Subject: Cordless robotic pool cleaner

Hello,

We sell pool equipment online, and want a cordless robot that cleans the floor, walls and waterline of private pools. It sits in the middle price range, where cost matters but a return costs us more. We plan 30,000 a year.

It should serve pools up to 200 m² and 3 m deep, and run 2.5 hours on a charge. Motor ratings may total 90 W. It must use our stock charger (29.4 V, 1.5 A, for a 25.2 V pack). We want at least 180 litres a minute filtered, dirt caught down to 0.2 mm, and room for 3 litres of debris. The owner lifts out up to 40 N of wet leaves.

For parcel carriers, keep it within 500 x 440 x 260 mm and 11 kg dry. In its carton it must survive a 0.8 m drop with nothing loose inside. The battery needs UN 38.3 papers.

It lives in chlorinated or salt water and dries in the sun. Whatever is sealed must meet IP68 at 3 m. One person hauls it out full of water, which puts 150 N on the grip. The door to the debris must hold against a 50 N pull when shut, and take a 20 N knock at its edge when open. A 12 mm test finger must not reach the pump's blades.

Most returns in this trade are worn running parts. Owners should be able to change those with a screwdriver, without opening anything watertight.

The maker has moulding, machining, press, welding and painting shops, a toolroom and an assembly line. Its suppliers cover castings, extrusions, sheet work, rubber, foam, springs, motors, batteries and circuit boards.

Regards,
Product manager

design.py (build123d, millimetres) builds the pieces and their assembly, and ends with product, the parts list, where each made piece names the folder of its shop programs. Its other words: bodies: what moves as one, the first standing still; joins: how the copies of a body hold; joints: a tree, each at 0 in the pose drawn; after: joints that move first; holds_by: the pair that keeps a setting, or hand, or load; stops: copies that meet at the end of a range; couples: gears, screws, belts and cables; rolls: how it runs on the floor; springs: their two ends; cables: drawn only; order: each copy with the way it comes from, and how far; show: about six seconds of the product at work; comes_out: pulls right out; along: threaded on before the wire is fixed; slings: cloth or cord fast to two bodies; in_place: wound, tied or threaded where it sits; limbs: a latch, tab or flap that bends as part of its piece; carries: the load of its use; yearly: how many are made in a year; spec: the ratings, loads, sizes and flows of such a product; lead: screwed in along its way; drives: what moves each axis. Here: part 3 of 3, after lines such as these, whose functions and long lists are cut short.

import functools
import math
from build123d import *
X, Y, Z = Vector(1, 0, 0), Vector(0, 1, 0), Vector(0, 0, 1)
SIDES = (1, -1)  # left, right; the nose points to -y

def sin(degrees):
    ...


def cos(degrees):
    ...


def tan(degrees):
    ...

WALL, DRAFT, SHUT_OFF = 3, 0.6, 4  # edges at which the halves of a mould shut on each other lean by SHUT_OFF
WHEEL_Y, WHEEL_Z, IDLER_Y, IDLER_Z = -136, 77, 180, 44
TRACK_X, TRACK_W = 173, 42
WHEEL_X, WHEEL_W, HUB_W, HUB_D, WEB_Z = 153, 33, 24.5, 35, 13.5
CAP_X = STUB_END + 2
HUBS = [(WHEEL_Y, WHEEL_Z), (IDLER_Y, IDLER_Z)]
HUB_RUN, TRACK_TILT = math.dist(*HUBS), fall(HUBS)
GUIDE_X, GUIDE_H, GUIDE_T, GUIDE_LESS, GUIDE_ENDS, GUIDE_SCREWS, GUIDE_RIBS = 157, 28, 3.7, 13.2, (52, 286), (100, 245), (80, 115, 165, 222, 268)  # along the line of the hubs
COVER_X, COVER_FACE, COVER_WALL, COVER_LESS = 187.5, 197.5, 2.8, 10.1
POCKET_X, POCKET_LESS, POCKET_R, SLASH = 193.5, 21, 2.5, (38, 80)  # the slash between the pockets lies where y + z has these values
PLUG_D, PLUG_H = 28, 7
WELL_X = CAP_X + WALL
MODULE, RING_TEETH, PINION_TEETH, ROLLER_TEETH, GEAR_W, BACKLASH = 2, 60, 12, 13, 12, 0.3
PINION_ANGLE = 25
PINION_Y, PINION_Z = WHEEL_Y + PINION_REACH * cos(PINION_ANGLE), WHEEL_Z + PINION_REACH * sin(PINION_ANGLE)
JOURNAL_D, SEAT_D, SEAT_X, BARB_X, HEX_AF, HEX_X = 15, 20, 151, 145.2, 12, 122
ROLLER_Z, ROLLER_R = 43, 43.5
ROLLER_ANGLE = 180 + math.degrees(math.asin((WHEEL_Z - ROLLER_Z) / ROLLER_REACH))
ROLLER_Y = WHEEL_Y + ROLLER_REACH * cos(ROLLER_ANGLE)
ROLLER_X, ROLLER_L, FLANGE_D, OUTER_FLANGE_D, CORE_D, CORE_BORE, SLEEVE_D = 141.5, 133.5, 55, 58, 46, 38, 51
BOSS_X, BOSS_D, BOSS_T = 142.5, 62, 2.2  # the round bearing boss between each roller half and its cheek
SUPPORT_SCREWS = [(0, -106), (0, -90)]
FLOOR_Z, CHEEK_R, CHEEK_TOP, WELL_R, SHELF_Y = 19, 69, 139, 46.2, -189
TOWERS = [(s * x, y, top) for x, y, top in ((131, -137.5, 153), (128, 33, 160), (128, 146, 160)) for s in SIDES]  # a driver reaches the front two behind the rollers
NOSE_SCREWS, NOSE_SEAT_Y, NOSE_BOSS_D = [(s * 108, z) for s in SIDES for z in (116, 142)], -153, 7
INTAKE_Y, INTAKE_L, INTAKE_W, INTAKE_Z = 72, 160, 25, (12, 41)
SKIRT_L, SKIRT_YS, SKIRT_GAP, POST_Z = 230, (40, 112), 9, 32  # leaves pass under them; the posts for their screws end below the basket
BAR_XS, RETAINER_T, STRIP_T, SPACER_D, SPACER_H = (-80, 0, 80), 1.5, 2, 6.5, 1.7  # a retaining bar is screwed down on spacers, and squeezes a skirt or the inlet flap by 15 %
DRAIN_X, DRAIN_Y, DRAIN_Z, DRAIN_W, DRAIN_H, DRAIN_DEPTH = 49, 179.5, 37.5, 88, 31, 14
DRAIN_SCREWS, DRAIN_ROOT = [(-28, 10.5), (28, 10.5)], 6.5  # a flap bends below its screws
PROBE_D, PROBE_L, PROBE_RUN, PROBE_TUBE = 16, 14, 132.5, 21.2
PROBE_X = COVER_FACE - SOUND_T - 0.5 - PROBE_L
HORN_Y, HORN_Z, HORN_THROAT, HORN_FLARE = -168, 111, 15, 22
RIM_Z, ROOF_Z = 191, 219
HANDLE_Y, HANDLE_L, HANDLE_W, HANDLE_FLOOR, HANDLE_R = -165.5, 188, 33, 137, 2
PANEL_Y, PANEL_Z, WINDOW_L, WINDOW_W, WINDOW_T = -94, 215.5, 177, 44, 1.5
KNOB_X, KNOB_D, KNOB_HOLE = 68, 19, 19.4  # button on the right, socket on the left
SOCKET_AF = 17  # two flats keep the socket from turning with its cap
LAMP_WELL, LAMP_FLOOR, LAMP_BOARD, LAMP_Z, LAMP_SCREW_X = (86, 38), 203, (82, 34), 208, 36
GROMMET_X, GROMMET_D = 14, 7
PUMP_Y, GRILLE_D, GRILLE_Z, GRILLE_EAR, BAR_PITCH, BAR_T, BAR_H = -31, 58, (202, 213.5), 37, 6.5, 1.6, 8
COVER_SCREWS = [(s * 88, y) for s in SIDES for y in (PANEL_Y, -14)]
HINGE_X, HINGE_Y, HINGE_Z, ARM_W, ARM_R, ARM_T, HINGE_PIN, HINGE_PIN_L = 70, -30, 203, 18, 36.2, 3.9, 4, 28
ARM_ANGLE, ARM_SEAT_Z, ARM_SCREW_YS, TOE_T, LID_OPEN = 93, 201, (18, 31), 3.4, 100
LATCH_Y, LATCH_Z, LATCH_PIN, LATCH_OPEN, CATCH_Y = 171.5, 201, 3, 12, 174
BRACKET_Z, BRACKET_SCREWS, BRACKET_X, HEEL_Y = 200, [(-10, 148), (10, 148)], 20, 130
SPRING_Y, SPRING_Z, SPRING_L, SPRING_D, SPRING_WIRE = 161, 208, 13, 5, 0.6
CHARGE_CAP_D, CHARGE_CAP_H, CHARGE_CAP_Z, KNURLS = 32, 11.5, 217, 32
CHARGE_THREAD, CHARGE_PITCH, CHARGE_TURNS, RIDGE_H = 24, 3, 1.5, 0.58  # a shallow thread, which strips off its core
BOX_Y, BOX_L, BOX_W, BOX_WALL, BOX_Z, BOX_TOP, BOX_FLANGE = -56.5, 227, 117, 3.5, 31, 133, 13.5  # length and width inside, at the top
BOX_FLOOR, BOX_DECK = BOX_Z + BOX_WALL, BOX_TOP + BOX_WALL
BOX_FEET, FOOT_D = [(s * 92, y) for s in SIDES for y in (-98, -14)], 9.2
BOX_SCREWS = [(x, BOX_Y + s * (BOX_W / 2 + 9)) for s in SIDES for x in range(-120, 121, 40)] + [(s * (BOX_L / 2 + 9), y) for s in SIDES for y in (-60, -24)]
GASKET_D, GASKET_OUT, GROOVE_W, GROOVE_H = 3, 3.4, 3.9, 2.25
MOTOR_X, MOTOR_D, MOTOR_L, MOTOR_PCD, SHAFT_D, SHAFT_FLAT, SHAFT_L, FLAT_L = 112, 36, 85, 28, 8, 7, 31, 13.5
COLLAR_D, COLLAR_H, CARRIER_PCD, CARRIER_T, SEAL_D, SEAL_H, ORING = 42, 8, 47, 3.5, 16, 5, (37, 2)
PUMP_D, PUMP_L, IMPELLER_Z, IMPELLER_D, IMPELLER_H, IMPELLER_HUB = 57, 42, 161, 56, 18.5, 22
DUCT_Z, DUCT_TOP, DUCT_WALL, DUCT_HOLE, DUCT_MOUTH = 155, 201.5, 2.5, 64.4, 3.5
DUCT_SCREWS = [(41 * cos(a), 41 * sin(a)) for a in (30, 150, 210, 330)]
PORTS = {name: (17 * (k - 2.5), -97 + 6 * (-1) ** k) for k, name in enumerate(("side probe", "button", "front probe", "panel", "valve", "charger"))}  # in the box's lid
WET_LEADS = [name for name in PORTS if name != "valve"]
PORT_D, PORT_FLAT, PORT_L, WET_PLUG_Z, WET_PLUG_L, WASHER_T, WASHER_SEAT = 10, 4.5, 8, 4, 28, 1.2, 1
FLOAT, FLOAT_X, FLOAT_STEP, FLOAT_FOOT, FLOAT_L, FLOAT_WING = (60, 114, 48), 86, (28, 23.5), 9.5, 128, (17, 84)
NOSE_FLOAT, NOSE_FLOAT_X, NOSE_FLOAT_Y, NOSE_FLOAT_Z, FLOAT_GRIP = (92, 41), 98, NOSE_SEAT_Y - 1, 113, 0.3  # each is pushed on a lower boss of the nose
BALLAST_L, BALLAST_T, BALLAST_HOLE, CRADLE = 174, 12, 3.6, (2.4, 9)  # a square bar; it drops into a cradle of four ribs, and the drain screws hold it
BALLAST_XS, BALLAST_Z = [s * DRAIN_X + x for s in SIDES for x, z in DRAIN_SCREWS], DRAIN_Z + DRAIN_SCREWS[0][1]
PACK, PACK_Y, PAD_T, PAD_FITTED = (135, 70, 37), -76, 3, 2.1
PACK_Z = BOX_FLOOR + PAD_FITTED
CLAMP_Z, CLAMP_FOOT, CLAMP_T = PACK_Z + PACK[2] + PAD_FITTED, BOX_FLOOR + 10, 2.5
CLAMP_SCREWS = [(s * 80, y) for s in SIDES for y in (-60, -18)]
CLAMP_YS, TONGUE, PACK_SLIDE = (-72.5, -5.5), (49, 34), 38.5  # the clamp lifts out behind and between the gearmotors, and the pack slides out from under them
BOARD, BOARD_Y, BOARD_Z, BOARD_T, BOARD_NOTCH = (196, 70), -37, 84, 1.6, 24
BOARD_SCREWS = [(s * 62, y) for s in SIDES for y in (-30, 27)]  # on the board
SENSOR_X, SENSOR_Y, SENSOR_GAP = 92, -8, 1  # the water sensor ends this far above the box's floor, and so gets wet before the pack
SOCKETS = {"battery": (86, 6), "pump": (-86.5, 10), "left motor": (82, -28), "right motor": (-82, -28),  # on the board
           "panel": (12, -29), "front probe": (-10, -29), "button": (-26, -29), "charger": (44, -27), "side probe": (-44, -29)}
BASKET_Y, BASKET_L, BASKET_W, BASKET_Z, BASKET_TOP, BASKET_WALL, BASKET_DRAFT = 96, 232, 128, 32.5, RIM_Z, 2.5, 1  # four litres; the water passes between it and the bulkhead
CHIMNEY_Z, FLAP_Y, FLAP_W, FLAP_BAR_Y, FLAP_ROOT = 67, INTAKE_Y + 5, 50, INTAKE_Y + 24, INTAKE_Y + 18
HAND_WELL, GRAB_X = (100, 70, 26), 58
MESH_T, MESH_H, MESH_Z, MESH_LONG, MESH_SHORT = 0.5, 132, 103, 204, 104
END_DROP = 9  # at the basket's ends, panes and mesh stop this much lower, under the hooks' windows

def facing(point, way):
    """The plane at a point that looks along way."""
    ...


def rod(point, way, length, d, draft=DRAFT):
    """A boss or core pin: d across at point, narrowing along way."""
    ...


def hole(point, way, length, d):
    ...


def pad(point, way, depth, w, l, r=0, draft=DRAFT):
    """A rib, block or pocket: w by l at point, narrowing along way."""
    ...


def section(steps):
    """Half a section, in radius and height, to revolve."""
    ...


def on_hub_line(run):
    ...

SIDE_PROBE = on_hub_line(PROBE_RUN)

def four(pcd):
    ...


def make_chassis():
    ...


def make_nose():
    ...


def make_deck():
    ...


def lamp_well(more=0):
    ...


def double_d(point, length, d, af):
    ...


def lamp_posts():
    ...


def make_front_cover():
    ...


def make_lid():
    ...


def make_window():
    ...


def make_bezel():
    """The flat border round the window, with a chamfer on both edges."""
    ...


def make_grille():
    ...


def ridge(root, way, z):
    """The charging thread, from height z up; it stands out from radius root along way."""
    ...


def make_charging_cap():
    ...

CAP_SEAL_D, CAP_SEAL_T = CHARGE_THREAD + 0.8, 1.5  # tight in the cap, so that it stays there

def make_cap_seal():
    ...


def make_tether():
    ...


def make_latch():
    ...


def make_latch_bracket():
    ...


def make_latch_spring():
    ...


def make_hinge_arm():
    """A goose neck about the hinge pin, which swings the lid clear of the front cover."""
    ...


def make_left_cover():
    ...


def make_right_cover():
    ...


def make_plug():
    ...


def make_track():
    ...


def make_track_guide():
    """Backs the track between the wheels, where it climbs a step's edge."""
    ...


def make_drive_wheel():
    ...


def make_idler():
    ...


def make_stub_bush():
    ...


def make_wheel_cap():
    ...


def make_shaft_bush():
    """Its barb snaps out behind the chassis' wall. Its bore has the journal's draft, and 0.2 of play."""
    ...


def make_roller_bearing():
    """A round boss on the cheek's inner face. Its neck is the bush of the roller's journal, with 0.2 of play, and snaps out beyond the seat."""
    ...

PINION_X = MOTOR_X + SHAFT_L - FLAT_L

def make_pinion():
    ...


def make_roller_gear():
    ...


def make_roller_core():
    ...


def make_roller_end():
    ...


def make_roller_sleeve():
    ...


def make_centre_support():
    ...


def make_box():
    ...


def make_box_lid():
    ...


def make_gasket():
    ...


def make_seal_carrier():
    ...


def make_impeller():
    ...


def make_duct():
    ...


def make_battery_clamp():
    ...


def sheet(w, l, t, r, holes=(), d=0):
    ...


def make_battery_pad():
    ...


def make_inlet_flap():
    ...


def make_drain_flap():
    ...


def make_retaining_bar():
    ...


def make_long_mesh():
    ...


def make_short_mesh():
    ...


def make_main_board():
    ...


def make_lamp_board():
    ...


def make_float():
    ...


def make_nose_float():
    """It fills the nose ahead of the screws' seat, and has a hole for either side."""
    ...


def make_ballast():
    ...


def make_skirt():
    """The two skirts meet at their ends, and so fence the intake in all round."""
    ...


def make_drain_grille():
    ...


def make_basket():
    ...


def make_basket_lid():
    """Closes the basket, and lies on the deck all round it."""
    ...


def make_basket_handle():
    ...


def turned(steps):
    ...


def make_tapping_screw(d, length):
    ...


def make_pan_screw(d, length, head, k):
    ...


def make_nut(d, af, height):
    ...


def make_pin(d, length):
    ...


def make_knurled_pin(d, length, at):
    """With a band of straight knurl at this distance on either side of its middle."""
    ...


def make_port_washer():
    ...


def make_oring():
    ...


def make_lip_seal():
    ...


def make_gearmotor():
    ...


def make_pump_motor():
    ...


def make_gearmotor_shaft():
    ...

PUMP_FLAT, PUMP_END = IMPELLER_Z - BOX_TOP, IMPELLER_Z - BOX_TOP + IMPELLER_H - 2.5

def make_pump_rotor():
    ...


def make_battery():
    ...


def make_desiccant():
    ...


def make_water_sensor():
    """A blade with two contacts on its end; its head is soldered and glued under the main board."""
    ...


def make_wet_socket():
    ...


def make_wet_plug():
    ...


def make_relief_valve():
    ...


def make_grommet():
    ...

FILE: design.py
def make_potting():
    """Fills the lamp well up to the window, round the board and the end of its lead, so that no air is left there."""
    with BuildPart() as resin:
        add(lamp_well())
        split(bisect_by=Plane.XY.offset(PANEL_Z - WINDOW_T), keep=Keep.BOTTOM)
        add([*lamp_posts(), Pos(0, PANEL_Y, LAMP_Z) * sheet(*LAMP_BOARD, BOARD_T, 2), rod((GROMMET_X, PANEL_Y, LAMP_FLOOR), Z, 1, 9, 26), hole((GROMMET_X, PANEL_Y, LAMP_FLOOR), Z, LAMP_Z - LAMP_FLOOR, 4)]
            + [hole((s * LAMP_SCREW_X, PANEL_Y, LAMP_Z + BOARD_T), Z, 2.45, 5.55) for s in SIDES], mode=Mode.SUBTRACT)
    return resin.part


def make_probe():
    return turned([(0, 0), (PROBE_D / 2 - 0.5, 0), (PROBE_D / 2, 0.5), (PROBE_D / 2, PROBE_L), (0, PROBE_L)])


BUTTON_D, BUTTON_TRAVEL = 14, 1.5


def make_button_body():
    r = BUTTON_D / 2 + 0.1
    return turned([(0, -26), (KNOB_D / 2 - 2, -26), (KNOB_D / 2 - 2, -18), (KNOB_D / 2, -18), (KNOB_D / 2, 0), (11.5, 0), (11.5, 0.8), (9.6, 2.8), (r, 2.8), (r, -4), (0, -4)])


def make_button():
    return turned([(0, BUTTON_TRAVEL - 4), (BUTTON_D / 2, BUTTON_TRAVEL - 4), (BUTTON_D / 2, 2.4), (BUTTON_D / 2 - 0.5, 2.8), (5.6, 2.8), (5.3, 2.4), (5, 2.8), (0, 2.8)])


SOCKET_H = CHARGE_CAP_Z + CHARGE_CAP_H - 2 - 0.8 * CAP_SEAL_T - PANEL_Z


def make_socket():
    root = CHARGE_THREAD / 2 - RIDGE_H
    with BuildPart() as socket:
        add([hole((0, 0, -24), Z, 6, KNOB_D - 4), double_d((0, 0, -18), 18, KNOB_D, SOCKET_AF)])
        revolve(section([(0, -1), (8.2, -1), (8.2, 0), (17.5, 0), (17.5, 1.2), (root, 1.2), (root, SOCKET_H), (8, SOCKET_H), (8, 0), (0, 0)]), Axis.Z)
        add(ridge(root, 1, CHARGE_CAP_Z - PANEL_Z + 2.12))
        add([hole((s * 3, 0, 0), Z, 7, 2) for s in SIDES] + [pad((0, 7.5, 0), Z, 8, 2, 2, draft=0)])
    return socket.part


def up(x, y, z, turn=0):
    return Location((x, y, z), (0, 0, turn))


def down(x, y, z):
    return Location((x, y, z), (180, 0, 0))


def sideways(s, x, y, z, turn=0, way=1):
    """On side s, looking outward (or inward), turned about the robot's x."""
    return Location((s * x, y, z), (turn, 0, 0)) * Location(facing((0, 0, 0), X * s * way))


def rearward(x, y, z):
    return Location(Plane((x, y, z), x_dir=-X, z_dir=Y))


def forward(x, y, z):
    return Location(Plane((x, y, z), x_dir=X, z_dir=-Y))


def on_basket(way, half, z):
    """At height z on the inner face of the basket's wall that lies toward way."""
    reach = half - BASKET_WALL - (BASKET_TOP + 1 - z) * tan(BASKET_DRAFT)
    inward = Z * sin(BASKET_DRAFT) - way * cos(BASKET_DRAFT)
    return Location(Plane(Vector(0, BASKET_Y, z) + way * reach, x_dir=Z.cross(way), z_dir=inward))


PINION_TURN = PINION_ANGLE * (1 - RING_TEETH / PINION_TEETH)  # brings the teeth into mesh
ROLLER_TURN = ROLLER_ANGLE * (1 - RING_TEETH / ROLLER_TEETH) + 360 / ROLLER_TEETH
SHAFT_EXITS = [sideways(s, MOTOR_X + BOX_WALL, PINION_Y, PINION_Z) for s in SIDES] + [up(0, PUMP_Y, BOX_DECK)]
PANEL_UNDER = PANEL_Z - 1.3 * WALL
DRAIN_INSIDE = DRAIN_Y - 3.4 + (BALLAST_Z - FLOOR_Z - 1) * tan(DRAFT)

if __name__ == "__main__":
    track, guide, wheel, idler, stub_bush, wheel_cap, plug = make_track(), make_track_guide(), make_drive_wheel(), make_idler(), make_stub_bush(), make_wheel_cap(), make_plug()
    pinion, roller_gear, shaft_bush, core, roller_end, sleeve = make_pinion(), make_roller_gear(), make_shaft_bush(), make_roller_core(), make_roller_end(), make_roller_sleeve()
    roller_bearing, gearmotor, gearmotor_shaft, carrier, lip_seal, oring = make_roller_bearing(), make_gearmotor(), make_gearmotor_shaft(), make_seal_carrier(), make_lip_seal(), make_oring()
    battery_pad, wet_socket, wet_plug, probe, float_block, nose_float, arm = make_battery_pad(), make_wet_socket(), make_wet_plug(), make_probe(), make_float(), make_nose_float(), make_hinge_arm()
    skirt, bar, drain_flap, drain_grille, long_mesh, short_mesh = make_skirt(), make_retaining_bar(), make_drain_flap(), make_drain_grille(), make_long_mesh(), make_short_mesh()
    st29_9, st29_25, st35_13, st35_16, st42_13, st42_19 = (make_tapping_screw(*size) for size in ((2.9, 9.5), (2.9, 25), (3.5, 13), (3.5, 16), (4.2, 13), (4.2, 19)))
    m3_8, m4_12 = make_pan_screw(3, 8, 5.6, 2.4), make_pan_screw(4, 12, 8, 3.1)
    port_washer, port_nut, panel_nut, hinge_pin = make_port_washer(), make_nut(PORT_D, 13, 3), make_nut(KNOB_D, 22, 3), make_pin(HINGE_PIN, HINGE_PIN_L)
    assembly = Compound(children=[
        Location() * make_chassis(),  # Chassis-1
        Location() * make_nose(),  # Nose-1
        *[rearward(x, NOSE_SEAT_Y + 3.7 - (z - 86) * tan(DRAFT), z) * st35_16 for x, z in NOSE_SCREWS],  # Nose screw
        *[up(s * NOSE_FLOAT_X, 0, 0) * nose_float for s in SIDES],  # Nose float
        rearward(0, HORN_Y + 1.5, HORN_Z) * probe,  # Ultrasonic probe-1
        sideways(-1, PROBE_X + PROBE_L, *SIDE_PROBE, way=-1) * probe,  # Ultrasonic probe-2
        *[up(0, y, FLOOR_Z - STRIP_T, turn) * skirt for y, turn in zip(SKIRT_YS, (0, 180))],  # Skirt
        *[place * bar for place in (*[down(0, y, FLOOR_Z - SPACER_H) for y in SKIRT_YS], up(0, FLAP_BAR_Y, CHIMNEY_Z + SPACER_H))],  # Retaining bar
        *[down(x, y, FLOOR_Z - SPACER_H - RETAINER_T) * st35_13 for y in SKIRT_YS for x in BAR_XS],  # Skirt screw
        *[rearward(s * DRAIN_X, DRAIN_Y, DRAIN_Z) * drain_flap for s in SIDES],  # Drain flap
        *[rearward(s * DRAIN_X, DRAIN_Y, DRAIN_Z) * drain_grille for s in SIDES],  # Drain grille
        forward(0, DRAIN_INSIDE, BALLAST_Z) * Rot(X=-DRAFT) * make_ballast(),  # Ballast-1
        *[forward(x, DRAIN_INSIDE - BALLAST_T - 3 * tan(DRAFT), BALLAST_Z) * st29_25 for x in BALLAST_XS],  # Drain screw
        Location() * make_box(),  # Box-1
        *[down(x, y, FLOOR_Z) * st42_13 for x, y in BOX_FEET],  # Foot screw
        *[up(0, PACK_Y, z + (PAD_FITTED - PAD_T) / 2) * battery_pad for z in (BOX_FLOOR, PACK_Z + PACK[2])],  # Battery pad
        up(0, PACK_Y, PACK_Z) * make_battery(),  # Battery pack-1
        up(-97.8, -45, BOX_FLOOR, 90) * make_desiccant(),  # Desiccant-1
        Location() * make_battery_clamp(),  # Battery clamp-1
        *[up(x, y, CLAMP_FOOT + CLAMP_T) * st35_13 for x, y in CLAMP_SCREWS],  # Clamp screw
        up(0, BOARD_Y, BOARD_Z) * make_main_board(),  # Main board-1
        up(SENSOR_X, SENSOR_Y, BOARD_Z) * make_water_sensor(),  # Water sensor-1
        *[up(x, BOARD_Y + y, BOARD_Z + BOARD_T) * st29_9 for x, y in BOARD_SCREWS],  # Board screw
        *[sideways(s, MOTOR_X, PINION_Y, PINION_Z) * gearmotor for s in SIDES],  # Gearmotor
        *[sideways(s, MOTOR_X, PINION_Y, PINION_Z, PINION_TURN) * gearmotor_shaft for s in SIDES],  # Gearmotor shaft
        up(0, PUMP_Y, BOX_TOP) * make_pump_motor(),  # Pump motor-1
        up(0, PUMP_Y, BOX_TOP) * make_pump_rotor(),  # Pump rotor-1
        *[place * up(x, y, 0) * m3_8 for place in SHAFT_EXITS for x, y in four(MOTOR_PCD)],  # Motor screw
        *[place * carrier for place in SHAFT_EXITS],  # Seal carrier
        *[place * up(0, 0, 0.4 + k * SEAL_H) * lip_seal for place in SHAFT_EXITS for k in range(2)],  # Lip seal
        *[place * up(0, 0, COLLAR_H + 0.78) * oring for place in SHAFT_EXITS],  # O-ring
        *[place * up(x, y, COLLAR_H + CARRIER_T) * st29_9 for place in SHAFT_EXITS for x, y in four(CARRIER_PCD)],  # Carrier screw
        up(0, BOX_Y, BOX_TOP - GROOVE_H / 2) * make_gasket(),  # Gasket-1
        Location() * make_box_lid(),  # Box lid-1
        *[up(x, y, BOX_DECK) * st35_13 for x, y in BOX_SCREWS],  # Box screw
        *[up(x, y, BOX_DECK - (WASHER_SEAT + WASHER_T) / 2) * port_washer for x, y in PORTS.values()],  # Port washer
        *[up(*PORTS[name], BOX_DECK) * wet_socket for name in WET_LEADS],  # Wet socket
        up(*PORTS["valve"], BOX_DECK) * make_relief_valve(),  # Relief valve-1
        *[down(x, y, BOX_TOP) * port_nut for x, y in PORTS.values()],  # Port nut
        *[up(*PORTS[name], BOX_DECK + WET_PLUG_Z) * wet_plug for name in WET_LEADS],  # Wet plug
        *[up(s * FLOAT_X, BOX_Y, BOX_DECK, 90 - 90 * s) * float_block for s in SIDES],  # Float
        up(0, PUMP_Y, IMPELLER_Z) * make_impeller(),  # Impeller-1
        up(0, PUMP_Y, IMPELLER_Z + IMPELLER_H) * m4_12,  # Impeller screw-1
        up(0, PUMP_Y, DUCT_Z) * make_duct(),  # Duct-1
        *[up(x, PUMP_Y + y, DUCT_Z + WALL) * st35_13 for x, y in DUCT_SCREWS],  # Duct screw
        up(0, BASKET_Y, 0) * make_basket(),  # Basket-1
        *[on_basket(Y * s, BASKET_W / 2, MESH_Z) * long_mesh for s in SIDES],  # Long mesh
        *[on_basket(X * s, BASKET_L / 2, MESH_Z - END_DROP / 2) * short_mesh for s in SIDES],  # Short mesh
        up(0, FLAP_Y, CHIMNEY_Z) * make_inlet_flap(),  # Inlet flap-1
        *[up(x, FLAP_BAR_Y, CHIMNEY_Z + SPACER_H + RETAINER_T) * st35_13 for x in BAR_XS],  # Flap screw
        up(0, BASKET_Y, BASKET_TOP) * make_basket_lid(),  # Basket lid-1
        up(0, BASKET_Y, BASKET_TOP + BASKET_WALL) * make_basket_handle(),  # Basket handle-1
        *[up(s * GRAB_X, BASKET_Y, BASKET_TOP + BASKET_WALL + WALL) * st35_13 for s in SIDES],  # Handle screw
        Location() * make_deck(),  # Deck-1
        *[down(x, y, top - WALL) * st42_19 for x, y, top in TOWERS],  # Deck screw
        Location() * make_front_cover(),  # Front cover-1
        *[down(x, y, RIM_Z - WALL) * st35_13 for x, y in COVER_SCREWS],  # Cover screw
        up(0, PUMP_Y, GRILLE_Z[0]) * make_grille(),  # Grille-1
        *[down(s * GRILLE_EAR, PUMP_Y, GRILLE_Z[0]) * st29_9 for s in SIDES],  # Grille screw
        up(0, PANEL_Y, LAMP_Z) * make_lamp_board(),  # Lamp board-1
        *[up(s * LAMP_SCREW_X, PANEL_Y, LAMP_Z + BOARD_T) * st29_9 for s in SIDES],  # Lamp screw
        up(GROMMET_X, PANEL_Y, LAMP_FLOOR - 2) * make_grommet(),  # Grommet-1
        Location() * make_potting(),  # Potting-1
        up(0, PANEL_Y, PANEL_Z - WINDOW_T) * make_window(),  # Window-1
        up(0, PANEL_Y, PANEL_Z - WINDOW_T) * make_bezel(),  # Bezel-1
        up(-KNOB_X, PANEL_Y, PANEL_Z) * make_button_body(),  # Button body-1
        up(-KNOB_X, PANEL_Y, PANEL_Z) * make_button(),  # Button-1
        up(KNOB_X, PANEL_Y, PANEL_Z) * make_socket(),  # Charging socket-1
        *[down(s * KNOB_X, PANEL_Y, PANEL_UNDER) * panel_nut for s in SIDES],  # Panel nut
        up(KNOB_X, PANEL_Y, CHARGE_CAP_Z) * make_charging_cap(),  # Charging cap-1
        up(KNOB_X, PANEL_Y, CHARGE_CAP_Z + CHARGE_CAP_H - 2 - CAP_SEAL_T) * make_cap_seal(),  # Cap seal-1
        up(KNOB_X, 0, 0) * make_tether(),  # Tether-1
        Location() * make_lid(),  # Lid-1
        *[up(s * HINGE_X, HINGE_Y, HINGE_Z) * arm for s in SIDES],  # Hinge arm
        *[sideways(s, HINGE_X - HINGE_PIN_L / 2, HINGE_Y, HINGE_Z) * hinge_pin for s in SIDES],  # Hinge pin
        *[down(s * HINGE_X, y, ARM_SEAT_Z - TOE_T) * st29_9 for s in SIDES for y in ARM_SCREW_YS],  # Hinge screw
        Location() * make_latch(),  # Latch-1
        Location() * make_latch_bracket(),  # Latch bracket-1
        sideways(1, -25, LATCH_Y, LATCH_Z) * make_knurled_pin(LATCH_PIN, 50, BRACKET_X - 1.5),  # Latch pin-1
        rearward(0, SPRING_Y, SPRING_Z) * make_latch_spring(),  # Latch spring-1
        *[down(x, y, BRACKET_Z - WALL) * st29_9 for x, y in BRACKET_SCREWS],  # Bracket screw
        Location() * make_centre_support(),  # Centre support-1
        *[down(x, y, FLOOR_Z - WALL) * st35_13 for x, y in SUPPORT_SCREWS],  # Support screw
        *[sideways(s, ROLLER_X, ROLLER_Y, ROLLER_Z, ROLLER_TURN, -1) * core for s in SIDES],  # Roller core
        *[sideways(s, ROLLER_X, ROLLER_Y, ROLLER_Z, ROLLER_TURN, -1) * sleeve for s in SIDES],  # Roller sleeve
        *[sideways(s, ROLLER_X - ROLLER_L - 2 * WALL, ROLLER_Y, ROLLER_Z) * roller_end for s in SIDES],  # Roller end
        *[sideways(s, BOSS_X, ROLLER_Y, ROLLER_Z) * roller_bearing for s in SIDES],  # Roller bearing
        *[sideways(s, SEAT_X, PINION_Y, PINION_Z) * shaft_bush for s in SIDES],  # Shaft bush
        *[sideways(s, HEX_X, ROLLER_Y, ROLLER_Z, ROLLER_TURN) * roller_gear for s in SIDES],  # Roller gear
        *[sideways(s, PINION_X, PINION_Y, PINION_Z, PINION_TURN) * pinion for s in SIDES],  # Pinion
        *[sideways(s, PINION_X + FLAT_L + 2.5, PINION_Y, PINION_Z) * m4_12 for s in SIDES],  # Pinion screw
        *[sideways(s, WHEEL_X, y, z) * stub_bush for s in SIDES for y, z in HUBS],  # Stub bush
        *[sideways(s, WHEEL_X, WHEEL_Y, WHEEL_Z, 90 - 90 * s) * wheel for s in SIDES],  # Drive wheel
        *[sideways(s, WHEEL_X, IDLER_Y, IDLER_Z) * idler for s in SIDES],  # Idler
        *[sideways(s, GUIDE_X, WHEEL_Y, WHEEL_Z, -TRACK_TILT / 2) * guide for s in SIDES],  # Track guide
        *[sideways(s, GUIDE_X + 8 + WALL, *on_hub_line(run)) * st35_13 for s in SIDES for run in GUIDE_SCREWS],  # Guide screw
        *[up(s * TRACK_X, 0, 0) * track for s in SIDES],  # Track
        *[sideways(s, CAP_X, y, z) * wheel_cap for s in SIDES for y, z in HUBS],  # Wheel cap
        Location() * make_left_cover(),  # Left cover-1
        Location() * make_right_cover(),  # Right cover-1
        *[sideways(s, WELL_X + COVER_WALL, y, z) * st42_19 for s in SIDES for y, z in HUBS],  # Hub screw
        *[sideways(s, POCKET_X - PLUG_H, y, z) * plug for s in SIDES for y, z in HUBS],  # Plug
    ])


def made(name, material, finish, **more):
    return {name: {"folder": name.lower().replace(" ", "_"), "material": material, "finish": finish, **more}}


def copies(name, first, last=None):
    """Name-1 to Name-first, or Name-first to Name-last."""
    return [f"{name}-{k}" for k in (range(first, last + 1) if last else range(1, first + 1))]


def thread(male, d, pitch, z0, z1, x=0, y=0):
    return {"male": male, "d": d, "pitch": pitch, "from": [x, y, z0], "to": [x, y, z1]}


def put(names, way, travel):
    return {"put": [names] if isinstance(names, str) else names, "from": list(way), "travel": travel}


def group(name, first, *steps):
    return {"group": name, "steps": [{"put": [first]}, *steps]}


def lead(d, *points):
    return {"d": d, "finish": "black rubber", "through": [["frame", list(point), list(way)] for point, way in points]}


def plugged(name):
    """A lead's end in its socket on the main board."""
    x, y = SOCKETS[name]
    return (x, BOARD_Y + y, BOARD_Z + BOARD_T + 7), -Z


def on_plug(name):
    """An outer lead's end in its plug on the box's lid."""
    return (*PORTS[name], BOX_DECK + WET_PLUG_Z + WET_PLUG_L), -Z


def tail_of(name, *points):
    """The lead from a socket in the box's lid to the main board, with a loop that lets the lid stand on its front edge while it is plugged in."""
    return lead(2.5, ((*PORTS[name], BOX_DECK - PORT_L), -Z), *points, plugged(name))


def slack(x0, x1):
    """A loop that hangs ahead of the box, so that the lead can be plugged in while the deck lies beside the robot."""
    return [((x0, -135, 148), -Z), ((x0, -135, 121), -Z), (((x0 + x1) / 2, -135, 105), X if x1 > x0 else -X), ((x1, -135, 121), Z), ((x1, -135, 148), Z)]


GREY, BLACK, BLUE, MATT, PALE = "#4b4d51 plastic", "#19191b plastic", "#1e9bf5 plastic", "#1c1c1d plastic", "#e6e4dc plastic"
GEARMOTOR = "brushless gear motor 36 mm, 24 V 12 W, 27:1, 130 rpm, Hall sensors, stainless shaft"
PUMP_MOTOR = "brushless motor 57 mm, 24 V 60 W, 4300 rpm, two ball bearings, stainless shaft"
BUTTON = "sealed push button switch 19 mm, IP68 to 5 m, preload 8 N, operating force 11 N, 36 V 2 A, potted lead"
MOTOR_THREADS = [thread(False, 3, 0.5, 0, -7, x, y) for x, y in four(MOTOR_PCD)]
PORT_THREAD = thread(True, PORT_D, 0.75, 0, -PORT_L)
SCREWS = {"TAPPING 2.9x9.5": ["Lamp", "Board", "Carrier", "Grille", "Hinge", "Bracket"], "TAPPING 2.9x25": ["Drain"],
          "TAPPING 3.5x13": ["Skirt", "Flap", "Handle", "Clamp", "Box", "Duct", "Cover", "Support", "Guide"], "TAPPING 3.5x16": ["Nose"], "TAPPING 4.2x13": ["Foot"], "TAPPING 4.2x19": ["Deck", "Hub"],
          "ISO7045 M3x8 with locking patch": ["Motor"], "ISO7045 M4x12 with locking patch": ["Pinion", "Impeller"]}
NAMED_SIDES = [("left", 1, 1), ("right", -1, 2)]  # name, sign of x, number of the copies
GEARMOTOR_RPM = 130
WHEEL_SPEED = round(6 * GEARMOTOR_RPM * PINION_TEETH / RING_TEETH)  # degrees a second; the tracks run at 0.19 m a second


def seal_steps(k, way):
    """Screws a motor to the box, and closes its shaft's way out."""
    return [put(copies("Motor screw", 4 * k - 3, 4 * k), way, 40),
            group(f"seal {k}", f"Seal carrier-{k}", put(f"Lip seal-{2 * k}", -way, 20), put(f"Lip seal-{2 * k - 1}", -way, 20), put(f"O-ring-{k}", -way, 20)),
            put(f"@seal {k}", way, 70), put(copies("Carrier screw", 4 * k - 3, 4 * k), way, 30)]


def side_steps(name, s, k):
    out = X * s
    return [put(f"Roller gear-{k}", out, 60), put(f"Pinion-{k}", out, 60), put(f"Pinion screw-{k}", out, 60), put(copies("Stub bush", 2 * k - 1, 2 * k), out, 50),
            put([f"Drive wheel-{k}", f"Idler-{k}", f"Track guide-{k}"], out, 50), put(copies("Guide screw", 2 * k - 1, 2 * k), out, 40), put(f"Track-{k}", out, 60), put(copies("Wheel cap", 2 * k - 1, 2 * k), out, 40),
            put(f"{name.capitalize()} cover-1", out, 40), put(copies("Hub screw", 2 * k - 1, 2 * k), out, 40), put(copies("Plug", 2 * k - 1, 2 * k), out, 20)]


product = {
    "name": "Cordless robotic pool cleaner",
    "yearly": 30000,
    "pieces": {
        **made("Chassis", "ASA", GREY), **made("Nose", "ASA", "#64666b plastic"), **made("Deck", "ASA", GREY), **made("Front cover", "ASA", BLACK), **made("Lid", "ASA", BLACK),
        **made("Left cover", "ASA", "#3d3f42 plastic"), **made("Right cover", "ASA", "#3d3f42 plastic"), **made("Plug", "TPE", "#3d3f42 plastic"),
        **made("Grille", "ASA", "#2a2a2c plastic"), **made("Bezel", "ASA", GREY), **made("Window", "PC", "#2b2c2e plastic"),
        **made("Charging cap", "PP", BLUE), **made("Cap seal", "silicone", "black rubber"), **made("Tether", "TPE", BLUE, flexible=True),
        **made("Latch", "acetal (POM)", BLUE), **made("Latch bracket", "acetal (POM)", MATT), **made("Hinge arm", "PBT-GF30", MATT),
        **made("Latch spring", "stainless steel 304", "stainless steel"),
        **made("Track", "rubber EPDM", "black rubber"), **made("Track guide", "acetal (POM)", MATT), **made("Drive wheel", "acetal (POM)", GREY), **made("Idler", "acetal (POM)", GREY), **made("Stub bush", "HDPE", PALE), **made("Wheel cap", "ABS", GREY),
        **made("Pinion", "acetal (POM)", PALE), **made("Roller gear", "acetal (POM)", PALE), **made("Shaft bush", "HDPE", MATT), **made("Roller bearing", "HDPE", GREY),
        **made("Roller core", "ABS", "#a9abae plastic"), **made("Roller end", "ABS", "#a9abae plastic"), **made("Roller sleeve", "TPE", "#151515 plastic"), **made("Centre support", "acetal (POM)", BLACK),
        **made("Box", "PBT-GF30 V0", MATT), **made("Box lid", "PBT-GF30 V0", MATT), **made("Gasket", "silicone", "#c8502e plastic"), **made("Seal carrier", "acetal (POM)", PALE),
        **made("Impeller", "PP-GF30", MATT), **made("Duct", "ABS", MATT), **made("Battery clamp", "ABS V0", GREY), **made("Battery pad", "foam", MATT),
        **made("Main board", "FR4", "green"), **made("Lamp board", "FR4", "black"),
        **made("Float", "foam", PALE), **made("Nose float", "foam", MATT),  # rigid closed-cell PVC foam, which keeps its volume at 3 m
        **made("Ballast", "stainless steel 316", "stainless steel"),
        **made("Basket", "PP", PALE), **made("Basket lid", "PP", PALE), **made("Basket handle", "PP", PALE), **made("Inlet flap", "silicone", BLUE),
        **made("Long mesh", "fabric", "#c9ced2 plastic"), **made("Short mesh", "fabric", "#c9ced2 plastic"),  # polypropylene filter cloth of 180 um, welded to the basket by ultrasound
        **made("Skirt", "TPE", MATT), **made("Retaining bar", "stainless steel 316", "stainless steel"), **made("Drain flap", "silicone", MATT), **made("Drain grille", "ASA", "#1e6fe0 plastic"),
        "Gearmotor": {"bought": GEARMOTOR, "material": "steel", "finish": "steel", "grams": 400, "threads": MOTOR_THREADS},
        "Gearmotor shaft": {"bought": GEARMOTOR, "material": "stainless steel 316", "finish": "stainless steel", "grams": 25, "threads": [thread(False, 4, 0.7, SHAFT_L, SHAFT_L - 12)]},
        "Pump motor": {"bought": PUMP_MOTOR, "material": "steel", "finish": "blackened steel", "grams": 500, "threads": MOTOR_THREADS},
        "Pump rotor": {"bought": PUMP_MOTOR, "material": "stainless steel 316", "finish": "stainless steel", "grams": 30, "threads": [thread(False, 4, 0.7, PUMP_END, PUMP_END - 12)]},
        "Battery pack": {"bought": "lithium-ion battery pack 7S2P 18650, 25.2 V 6.4 Ah, with protection, balancing and thermistor", "finish": "#2560c8 plastic", "grams": 740},
        "Desiccant": {"bought": "silica gel bag 10 g, self-adhesive", "material": "paper", "finish": "#c9a877 paint", "grams": 10},
        "Water sensor": {"bought": "water sensor 48.5 mm, circuit-board blade with two gold-plated contacts on its end", "material": "FR4", "finish": "green", "grams": 2},
        "Lip seal": {"bought": "shaft seal 8x16x5 NBR, for 0.5 bar, stainless spring, packed with waterproof grease", "material": "rubber NBR", "finish": "black rubber", "grams": 2},
        "O-ring": {"bought": f"ORING {ORING[0]}x{ORING[1]}", "material": "rubber EPDM"},

        "Wet socket": {"bought": "keyed M8 panel socket, 8 pins, IP68, 30 V 1.5 A, potted lead", "material": "stainless steel 316", "finish": "stainless steel", "grams": 12, "threads": [PORT_THREAD, thread(True, 8, 1, WET_PLUG_Z, WET_PLUG_Z + 7)]},
        "Wet plug": {"bought": "keyed M8 plug, 8 pins, IP68, 30 V 1.5 A, moulded on its lead", "material": "PA6", "finish": MATT, "grams": 7, "threads": [thread(False, 8, 1, 0, 7)]},
        "Relief valve": {"bought": "pressure relief valve M10, IP68, opens outward at 0.2 bar, with port for the leak test", "material": "stainless steel 316", "finish": "stainless steel", "grams": 14, "threads": [PORT_THREAD]},
        "Port washer": {"bought": "sealing washer M10, EPDM", "material": "rubber EPDM", "finish": "black rubber", "grams": 0.1},
        "Port nut": {"bought": "panel nut M10x0.75", "material": "stainless steel 316", "finish": "stainless steel", "grams": 1.6, "threads": [thread(False, PORT_D, 0.75, 0, 3)]},
        "Potting": {"bought": "clear polyurethane potting resin, poured", "material": "TPU", "finish": "clear", "grams": 33},
        "Grommet": {"bought": "sealing grommet 7 mm for 4 mm cable", "material": "rubber EPDM", "finish": "black rubber", "grams": 0.3},
        "Ultrasonic probe": {"bought": "underwater ultrasonic transducer 16 mm, 1 MHz, potted lead", "material": "ABS", "finish": MATT, "grams": 8},
        "Button body": {"bought": BUTTON, "material": "stainless steel 316", "finish": "stainless steel", "grams": 22, "threads": [thread(True, KNOB_D, 1, 0, -18)]},
        "Button": {"bought": BUTTON, "material": "stainless steel 316", "finish": "#2a2a2c plastic", "grams": 4},
        "Charging socket": {"bought": "two-pin keyed charging socket, IP68, 30 V 3 A, potted lead", "material": "PBT-GF30", "finish": MATT, "grams": 16, "threads": [thread(True, KNOB_D, 1, 0, -18)]},
        "Panel nut": {"bought": "panel nut M19x1", "material": "stainless steel 316", "finish": "stainless steel", "grams": 3, "threads": [thread(False, KNOB_D, 1, 0, 3)]},
        "Hinge pin": {"bought": f"ISO2338 {HINGE_PIN}x{HINGE_PIN_L}", "material": "stainless steel 316", "finish": "stainless steel"},
        "Latch pin": {"bought": f"knurled pin {LATCH_PIN}x50", "material": "stainless steel 316", "finish": "stainless steel", "grams": 2.8},
        **{f"{use} screw": {"bought": size, "material": "stainless steel 316", "finish": "stainless steel"} for size, uses in SCREWS.items() for use in uses},
    },
    "bodies": {
        "frame": ["Chassis-1"],
        **{f"{name} {body}": [f"{piece}-{k}" for piece in pieces] for name, s, k in NAMED_SIDES for body, pieces in (
            ("wheel", ["Drive wheel"]), ("idler", ["Idler"]), ("pinion", ["Gearmotor shaft", "Pinion", "Pinion screw"]), ("roller", ["Roller gear", "Roller core", "Roller sleeve", "Roller end"]))},
        "impeller": ["Pump rotor-1", "Impeller-1", "Impeller screw-1"],
        "lid": ["Lid-1", "Latch bracket-1", "Latch pin-1", "Latch spring-1", *copies("Hinge arm", 2), *copies("Hinge screw", 4), *copies("Bracket screw", 2)],
        "latch": ["Latch-1"],
        "basket": ["Basket-1", "Basket lid-1", "Basket handle-1", *copies("Handle screw", 2), "Inlet flap-1", "Retaining bar-3", *copies("Flap screw", 3), *copies("Long mesh", 2), *copies("Short mesh", 2)],
        "button": ["Button-1"],
        "cap": ["Charging cap-1", "Cap seal-1"],
    },
    "joins": [
        ["Ultrasonic probe-1", "Nose-1", "glue"], ["Ultrasonic probe-2", "Chassis-1", "glue"], ["Window-1", "Front cover-1", "glue"], ["Bezel-1", "Front cover-1", "glue"], ["Desiccant-1", "Box-1", "glue"], ["Water sensor-1", "Main board-1", "glue"],
        ["Latch pin-1", "Latch bracket-1", "press"], ["Tether-1", "Deck-1", "snap"], ["Cap seal-1", "Charging cap-1", "press"], ["Basket lid-1", "Basket-1", "snap"],
        *[[mesh, "Basket-1", "weld"] for mesh in copies("Long mesh", 2) + copies("Short mesh", 2)],
        ["Battery pad-1", "Box-1", "glue"], ["Battery pad-2", "Battery pack-1", "glue"],  # self-adhesive
        ["Grommet-1", "Front cover-1", "press"], ["Potting-1", "Front cover-1", "glue"],
        *[[bush, "Chassis-1", "snap"] for bush in copies("Shaft bush", 2) + copies("Roller bearing", 2)],
        *[[f"Lip seal-{k + 1}", f"Seal carrier-{k // 2 + 1}", "press"] for k in range(6)],
        *[[plug, f"{name.capitalize()} cover-1", "press"] for name, s, k in NAMED_SIDES for plug in copies("Plug", 2 * k - 1, 2 * k)],
        *[[f"Roller end-{k}", f"Roller core-{k}", "glue"] for k in (1, 2)],
        *[[block, "Nose-1", "press"] for block in copies("Nose float", 2)],
    ],
    "joints": [
        *[{"name": f"{name} {body}", "type": "hinge", "on": "frame", "moves": f"{name} {body}", "at": [s * x, y, z], "axis": [1, 0, 0]} for name, s, k in NAMED_SIDES for body, x, y, z in (
            ("wheel", WHEEL_X + HUB_W / 2, WHEEL_Y, WHEEL_Z), ("idler", WHEEL_X + HUB_W / 2, IDLER_Y, IDLER_Z), ("pinion", MOTOR_X, PINION_Y, PINION_Z), ("roller", ROLLER_X / 2, ROLLER_Y, ROLLER_Z))],
        {"name": "impeller", "type": "hinge", "on": "frame", "moves": "impeller", "at": [0, PUMP_Y, BOX_TOP], "axis": [0, 0, 1]},
        {"name": "lid", "type": "hinge", "on": "frame", "moves": "lid", "at": [0, HINGE_Y, HINGE_Z], "axis": [1, 0, 0], "range": [0, LID_OPEN], "after": {"latch": LATCH_OPEN}, "holds_by": "hand"},  # open, it leans on its stop
        {"name": "latch", "type": "hinge", "on": "lid", "moves": "latch", "at": [0, LATCH_Y, LATCH_Z], "axis": [1, 0, 0], "range": [0, LATCH_OPEN]},
        {"name": "basket", "type": "slide", "on": "frame", "moves": "basket", "at": [0, BASKET_Y, BASKET_Z], "axis": [0, 0, 1], "range": [0, 180], "after": {"latch": LATCH_OPEN, "lid": LID_OPEN}, "comes_out": True,
         "holds_by": "hand"},
        {"name": "button", "type": "slide", "on": "frame", "moves": "button", "at": [-KNOB_X, PANEL_Y, PANEL_Z], "axis": [0, 0, -1], "range": [0, BUTTON_TRAVEL]},
        {"name": "cap", "type": "screw", "on": "frame", "moves": "cap", "at": [KNOB_X, PANEL_Y, CHARGE_CAP_Z], "axis": [0, 0, 1], "pitch": CHARGE_PITCH, "range": [0, 780], "comes_out": True},
    ],
    "slings": [["Tether-1", "frame", "cap"]],  # a soft strap; the cap's stud turns in its eye
    "stops": [{"joint": "basket", "at": 0, "between": ["Basket lid-1", "Deck-1"]}, {"joint": "lid", "at": 0, "between": ["Lid-1", "Deck-1"]}, {"joint": "lid", "at": LID_OPEN, "between": ["Hinge arm-1", "Front cover-1"]},
              {"joint": "latch", "at": 0, "between": ["Latch-1", "Latch bracket-1"]}, {"joint": "latch", "at": LATCH_OPEN, "between": ["Latch-1", "Latch bracket-1"]}],
    "springs": [{"copy": "Latch spring-1", "from": ["lid", [0, SPRING_Y, SPRING_Z]], "to": ["latch", [0, SPRING_Y + SPRING_L, SPRING_Z]]}],
    "couples": [couple for name, s, k in NAMED_SIDES for couple in (
        {"follows": f"{name} pinion", "drive": f"{name} wheel", "ratio": RING_TEETH / PINION_TEETH, "between": [f"Pinion-{k}", f"Drive wheel-{k}"]},
        {"follows": f"{name} roller", "drive": f"{name} wheel", "ratio": RING_TEETH / ROLLER_TEETH, "between": [f"Roller gear-{k}", f"Drive wheel-{k}"]},
        {"follows": f"{name} idler", "drive": f"{name} wheel", "between": [f"Idler-{k}", f"Drive wheel-{k}"], "belt": f"Track-{k}"})],
    "drives": [*[{"joint": f"{name} wheel", "by": [f"Gearmotor-{k}", f"Gearmotor shaft-{k}"], "rated": 3, "peak": 6, "speed": WHEEL_SPEED} for name, s, k in NAMED_SIDES],
               {"joint": "impeller", "by": ["Pump motor-1", "Pump rotor-1"], "rated": 0.13, "peak": 0.2, "speed": 4300 * 6}],
    "rolls": {"along": [0, -1, 0], "wheels": [[f"{name} wheel", f"Drive wheel-{k}"] for name, s, k in NAMED_SIDES]},
    # Rails: pack 25.2 V, 7.5 A fuse and a power MOSFET, which the button, the controller and a wet water sensor hold on; 12 V 20 mA for the pump's gates; 5 V 0.3 A by a step-down converter,
    # for the Hall sensors; 3.3 V 0.3 A for controller, gyroscope, echo chips and lamps. The charger's 29.4 V 1.5 A comes in through a diode, so the socket's pins are dead.
    # It feeds the converter, and so wakes the controller; a second MOSFET passes it on to the pack only while the controller finds the water sensor dry and remembers no leak; the workshop clears that memory.
    # Each motor has a three-phase bridge with a shunt: track motors 0.6 A rated (1.2 peak) with their Hall sensors in the same lead; pump 3 A rated (4.5 peak) on six MOSFETs, which lose 0.2 W, with an amplifier at its shunt.
    # Each probe has a chip that sends the burst and hands the echo's envelope to the controller. The button has its own lead; it stops all three motors. There are no brakes.
    # The box is shut and leak-tested by itself; five outer leads plug into its lid. Each kind of lead has its own pins there, so that a plug in a wrong socket does no harm.
    "cables": [
        lead(4, ((36, PACK_Y + PACK[1] / 2, 57), Y), ((50, -27, 47), (1, 0, -0.6)), ((72, -30, 39), X), ((88, -31, 39), X), ((104, -31, 55), Z), ((110, -31, 99), Z), ((98, -31, 111), -X), plugged("battery")),
        lead(4, ((-PUMP_D / 2, PUMP_Y, 111), -X), ((-55, -18, 122), (-1, 0.5, 0.2)), ((-84, -10, 125), -X), ((-105, -34, 125), -Y), ((-82, -57, 125), X), ((-60, -43, 120), (0, 1, -0.35)),
             ((-74, -28, 110), (-1, 0.15, -0.5)), plugged("pump")),
        *[lead(4, ((s * 56, PINION_Y + MOTOR_D / 2 * cos(45), PINION_Z + MOTOR_D / 2 * sin(45)), (0, 1, 1)), ((s * 68, -68, 115), (s, 0.5, 0)), plugged(f"{name} motor")) for name, s, k in NAMED_SIDES],
        lead(3.5, ((-PROBE_X, *SIDE_PROBE), X), ((-146, *SIDE_PROBE), X), ((-134, SIDE_PROBE[0], 75), Z), ((-137, -24, 125), (0, -1, 1)), ((-138, -90, 139), (0, -1, 0.1)), ((-127, -115, 163), (1, -1, 1)),
             ((-100, -127, 175), X), ((-54, -103, 183), (1, 1, 0)), on_plug("side probe")),
        lead(3.5, ((0, HORN_Y + 1.5 + PROBE_L, HORN_Z), Y), ((-4, -137, 127), Z), ((-8, -134, 161), (0, 0.1, 1)), ((-8.5, -107, 184), Y), on_plug("front probe")),
        lead(4, ((GROMMET_X, PANEL_Y, LAMP_Z), -Z), ((GROMMET_X, PANEL_Y, LAMP_FLOOR - 4), -Z), ((30, -108, 180), (1, -1, -0.2)), *slack(44, 12), ((9, -118, 183), Y), on_plug("panel")),
        lead(3.5, ((KNOB_X, PANEL_Y, PANEL_Z - 24), -Z), ((72, -112, 174), (0.3, -1, -0.3)), *slack(88, 56), ((48, -117, 182), (-0.4, 1, 0)), on_plug("charger")),
        lead(3.5, ((-KNOB_X, PANEL_Y, PANEL_Z - 26), -Z), ((-70, -112, 170), (0, -1, -0.4)), *slack(-62, -30), ((-26, -118, 183), Y), on_plug("button")),
        tail_of("side probe", ((-42.5, -82, 116.5), Y), ((-64, -64, 125), (-1, 0, 0.2)), ((-96, -80, 127), -Y), ((-76, -98, 125), X), ((-54, -82, 122), (0.4, 1, -0.1))),
        *[tail_of(name, ((x, -104, 99), -Z), ((x, -94, 89), Y), ((x, -84, 99), Z), ((x, -84, 113), Z), ((x, -75, 122), Y), ((x, -66, 113), -Z)) for name, x in (("button", -22), ("front probe", -10), ("panel", 12))],
        tail_of("charger", ((51.5, -103, 116), X), ((96, -86, 125), Y), ((76, -66, 127), -X), ((56, -64, 119), (-1, 0, -0.6))),
    ],
    "limbs": [{"name": "inlet flap", "of": "Inlet flap-1", "box": [[-INTAKE_L, -FLAP_W / 2 - 1, -1], [INTAKE_L, FLAP_ROOT - FLAP_Y, STRIP_T + 1]], "at": [0, FLAP_ROOT, CHIMNEY_Z + STRIP_T], "axis": [-1, 0, 0], "range": [0, 70]},
              *[{"name": f"{name} drain flap", "of": f"Drain flap-{k}", "box": [[-DRAIN_W, -DRAIN_H, -1], [DRAIN_W, DRAIN_ROOT, 2]], "at": [s * DRAIN_X, DRAIN_Y + 1, DRAIN_Z + DRAIN_ROOT], "axis": [1, 0, 0], "range": [0, 30]}
                for name, s, k in NAMED_SIDES]],
    "carries": [{"on": ["Basket-1"], "newtons": 40}],  # four litres of wet leaves
    "order": [
        {"put": ["Chassis-1"]},
        *[step for name, s, k in NAMED_SIDES for step in (put(f"Shaft bush-{k}", X * s, 40), put(f"Roller bearing-{k}", -X * s, 30))], put("Ultrasonic probe-2", -X, 30),
        put(copies("Drain flap", 2), Y, 30), put(copies("Drain grille", 2), Y, 30), put("Ballast-1", Z, 90), put(copies("Drain screw", 4), -Y, 28),
        put(copies("Skirt", 2), -Z, 30), put(copies("Retaining bar", 2), -Z, 30), put(copies("Skirt screw", 6), -Z, 30),
        group("nose", "Nose-1", put("Ultrasonic probe-1", Y, 30), put(copies("Nose float", 2), Y, 40)), put("@nose", -Y, 70), put(copies("Nose screw", 4), Y, 20),
        group("box", "Box-1", put("Battery pad-1", Z, 110), put("Desiccant-1", Z, 110),
              *[step for name, s, k in NAMED_SIDES for step in ({"put": [f"Gearmotor-{k}", f"Gearmotor shaft-{k}"], "path": [[-s * (SHAFT_L + 3), 0, 0], [0, 0, 70]]}, *seal_steps(k, X * s))],
              group("pack", "Battery pack-1", put("Battery pad-2", Z, 20)), {"put": ["@pack"], "path": [[0, PACK_SLIDE, 0], [0, 0, 110]]}, put("Battery clamp-1", Z, 100), put(copies("Clamp screw", 4), Z, 110),
              group("board", "Main board-1", put("Water sensor-1", -Z, 20)), put("@board", Z, 110), put(copies("Board screw", 4), Z, 70), put("Gasket-1", Z, 20),
              group("box lid", "Box lid-1", put(copies("Port washer", len(PORTS)), Z, 15), put([*copies("Wet socket", len(WET_LEADS)), "Relief valve-1"], Z, 30), put(copies("Port nut", len(PORTS)), -Z, 20),
                    put(["Pump motor-1", "Pump rotor-1"], -Z, 70), *seal_steps(3, Z)),
              put("@box lid", Z, 70), put(copies("Box screw", len(BOX_SCREWS)), Z, 30), put("Impeller-1", Z, 40), put("Impeller screw-1", Z, 20),
              put("Duct-1", Z, 50), put(copies("Duct screw", 4), Z, 60), put(copies("Float", 2), Z, 50)),
        put("@box", Z, 170), put(copies("Foot screw", 4), -Z, 30), put(copies("Wet plug", len(WET_LEADS)), Z, 30),
        group("top", "Deck-1",
              group("basket", "Basket-1", put("Inlet flap-1", Z, 140), put("Retaining bar-3", Z, 140), put(copies("Flap screw", 3), Z, 140),
                    *[{"put": [f"{mesh} mesh-{k}"], "path": [list(-way * s * 5), [0, 0, 170]]} for mesh, way in (("Long", Y), ("Short", X)) for name, s, k in NAMED_SIDES],
                    group("basket lid", "Basket lid-1", put("Basket handle-1", Z, 20), put(copies("Handle screw", 2), Z, 20)), put("@basket lid", Z, 40)),
              put("@basket", Z, 180),
              group("lid", "Lid-1", group("latch", "Latch bracket-1", put("Latch spring-1", Y, 20), put("Latch-1", Y, 30), put("Latch pin-1", X, 60)), put("@latch", -Z, 40), put(copies("Bracket screw", 2), -Z, 20),
                    put(copies("Hinge arm", 2), -Z, 30), put(copies("Hinge screw", 4), -Z, 50)),
              {"put": ["@lid"], "path": [[0, 2.5, 0], [0, 0, 60]]}, put("Hinge pin-1", X, 35), put("Hinge pin-2", -X, 35),
              group("cover", "Front cover-1", put("Grommet-1", -Z, 20), put("Lamp board-1", Z, 20), put(copies("Lamp screw", 2), Z, 20), {"put": ["Potting-1"], "in_place": "poured"}, put("Bezel-1", Z, 10), put("Window-1", Z, 10),
                    put(["Button body-1", "Button-1"], Z, 40), put("Charging socket-1", Z, 40), put(copies("Panel nut", 2), -Z, 30), put("Grille-1", -Z, 30), put(copies("Grille screw", 2), -Z, 20)),
              put("@cover", Z, 40), put(copies("Cover screw", 4), -Z, 70)),
        put("@top", Z, 180), put(copies("Deck screw", 6), -Z, 160),
        group("cap", "Charging cap-1", put("Cap seal-1", -Z, 15)), {**put("@cap", Z, 12), "lead": CHARGE_PITCH, "at": [KNOB_X, PANEL_Y, CHARGE_CAP_Z]}, put("Tether-1", Z, 35),
        group("rollers", "Centre support-1", *[step for name, s, k in NAMED_SIDES for step in (
            group(f"{name} roller", f"Roller core-{k}", put(f"Roller sleeve-{k}", -X * s, 150), put(f"Roller end-{k}", -X * s, 30)), put(f"@{name} roller", X * s, 30))]),
        put("@rollers", -Z, 100), put(copies("Support screw", 2), -Z, 30),
        *[step for side in NAMED_SIDES for step in side_steps(*side)],
    ],
    "show": [{"move": {"button": BUTTON_TRAVEL}, "seconds": 0.2}, {"move": {"button": 0}, "light": True, "seconds": 0.2},
             {"move": {"roll": 400, "impeller": 3600}, "seconds": 2.2, "steady": True}, {"move": {"roll": 200, "impeller": 5400}, "seconds": 1.1, "steady": True},
             {"move": {"latch": LATCH_OPEN}, "seconds": 0.3}, {"move": {"lid": LID_OPEN}, "seconds": 1}, {"move": {"basket": 120}, "seconds": 1}],
    "spec": {"size": [400, 425, 232], "grams": 9560, "volts": 25.2, "watts": 90, "ip": 68, "run_hours": 2.5,
             "loads": [{"on": "Deck-1", "newtons": 150, "way": [0, -1, 0], "at": [0, HANDLE_Y - HANDLE_W / 2 - 2, 179]},  # hanging from its handle, full of water
                       {"on": "Basket handle-1", "newtons": 40, "way": [0, 0, 1], "at": [0, BASKET_Y, BASKET_TOP + BASKET_WALL]}],
             "flows": [{"of": "water", "bar": 0.05, "in": [0, INTAKE_Y, INTAKE_Z[0] + 2], "out": [0, PUMP_Y, GRILLE_Z[1] - 5], "open": {"inlet flap": 70}, "bore": 20}]},
}
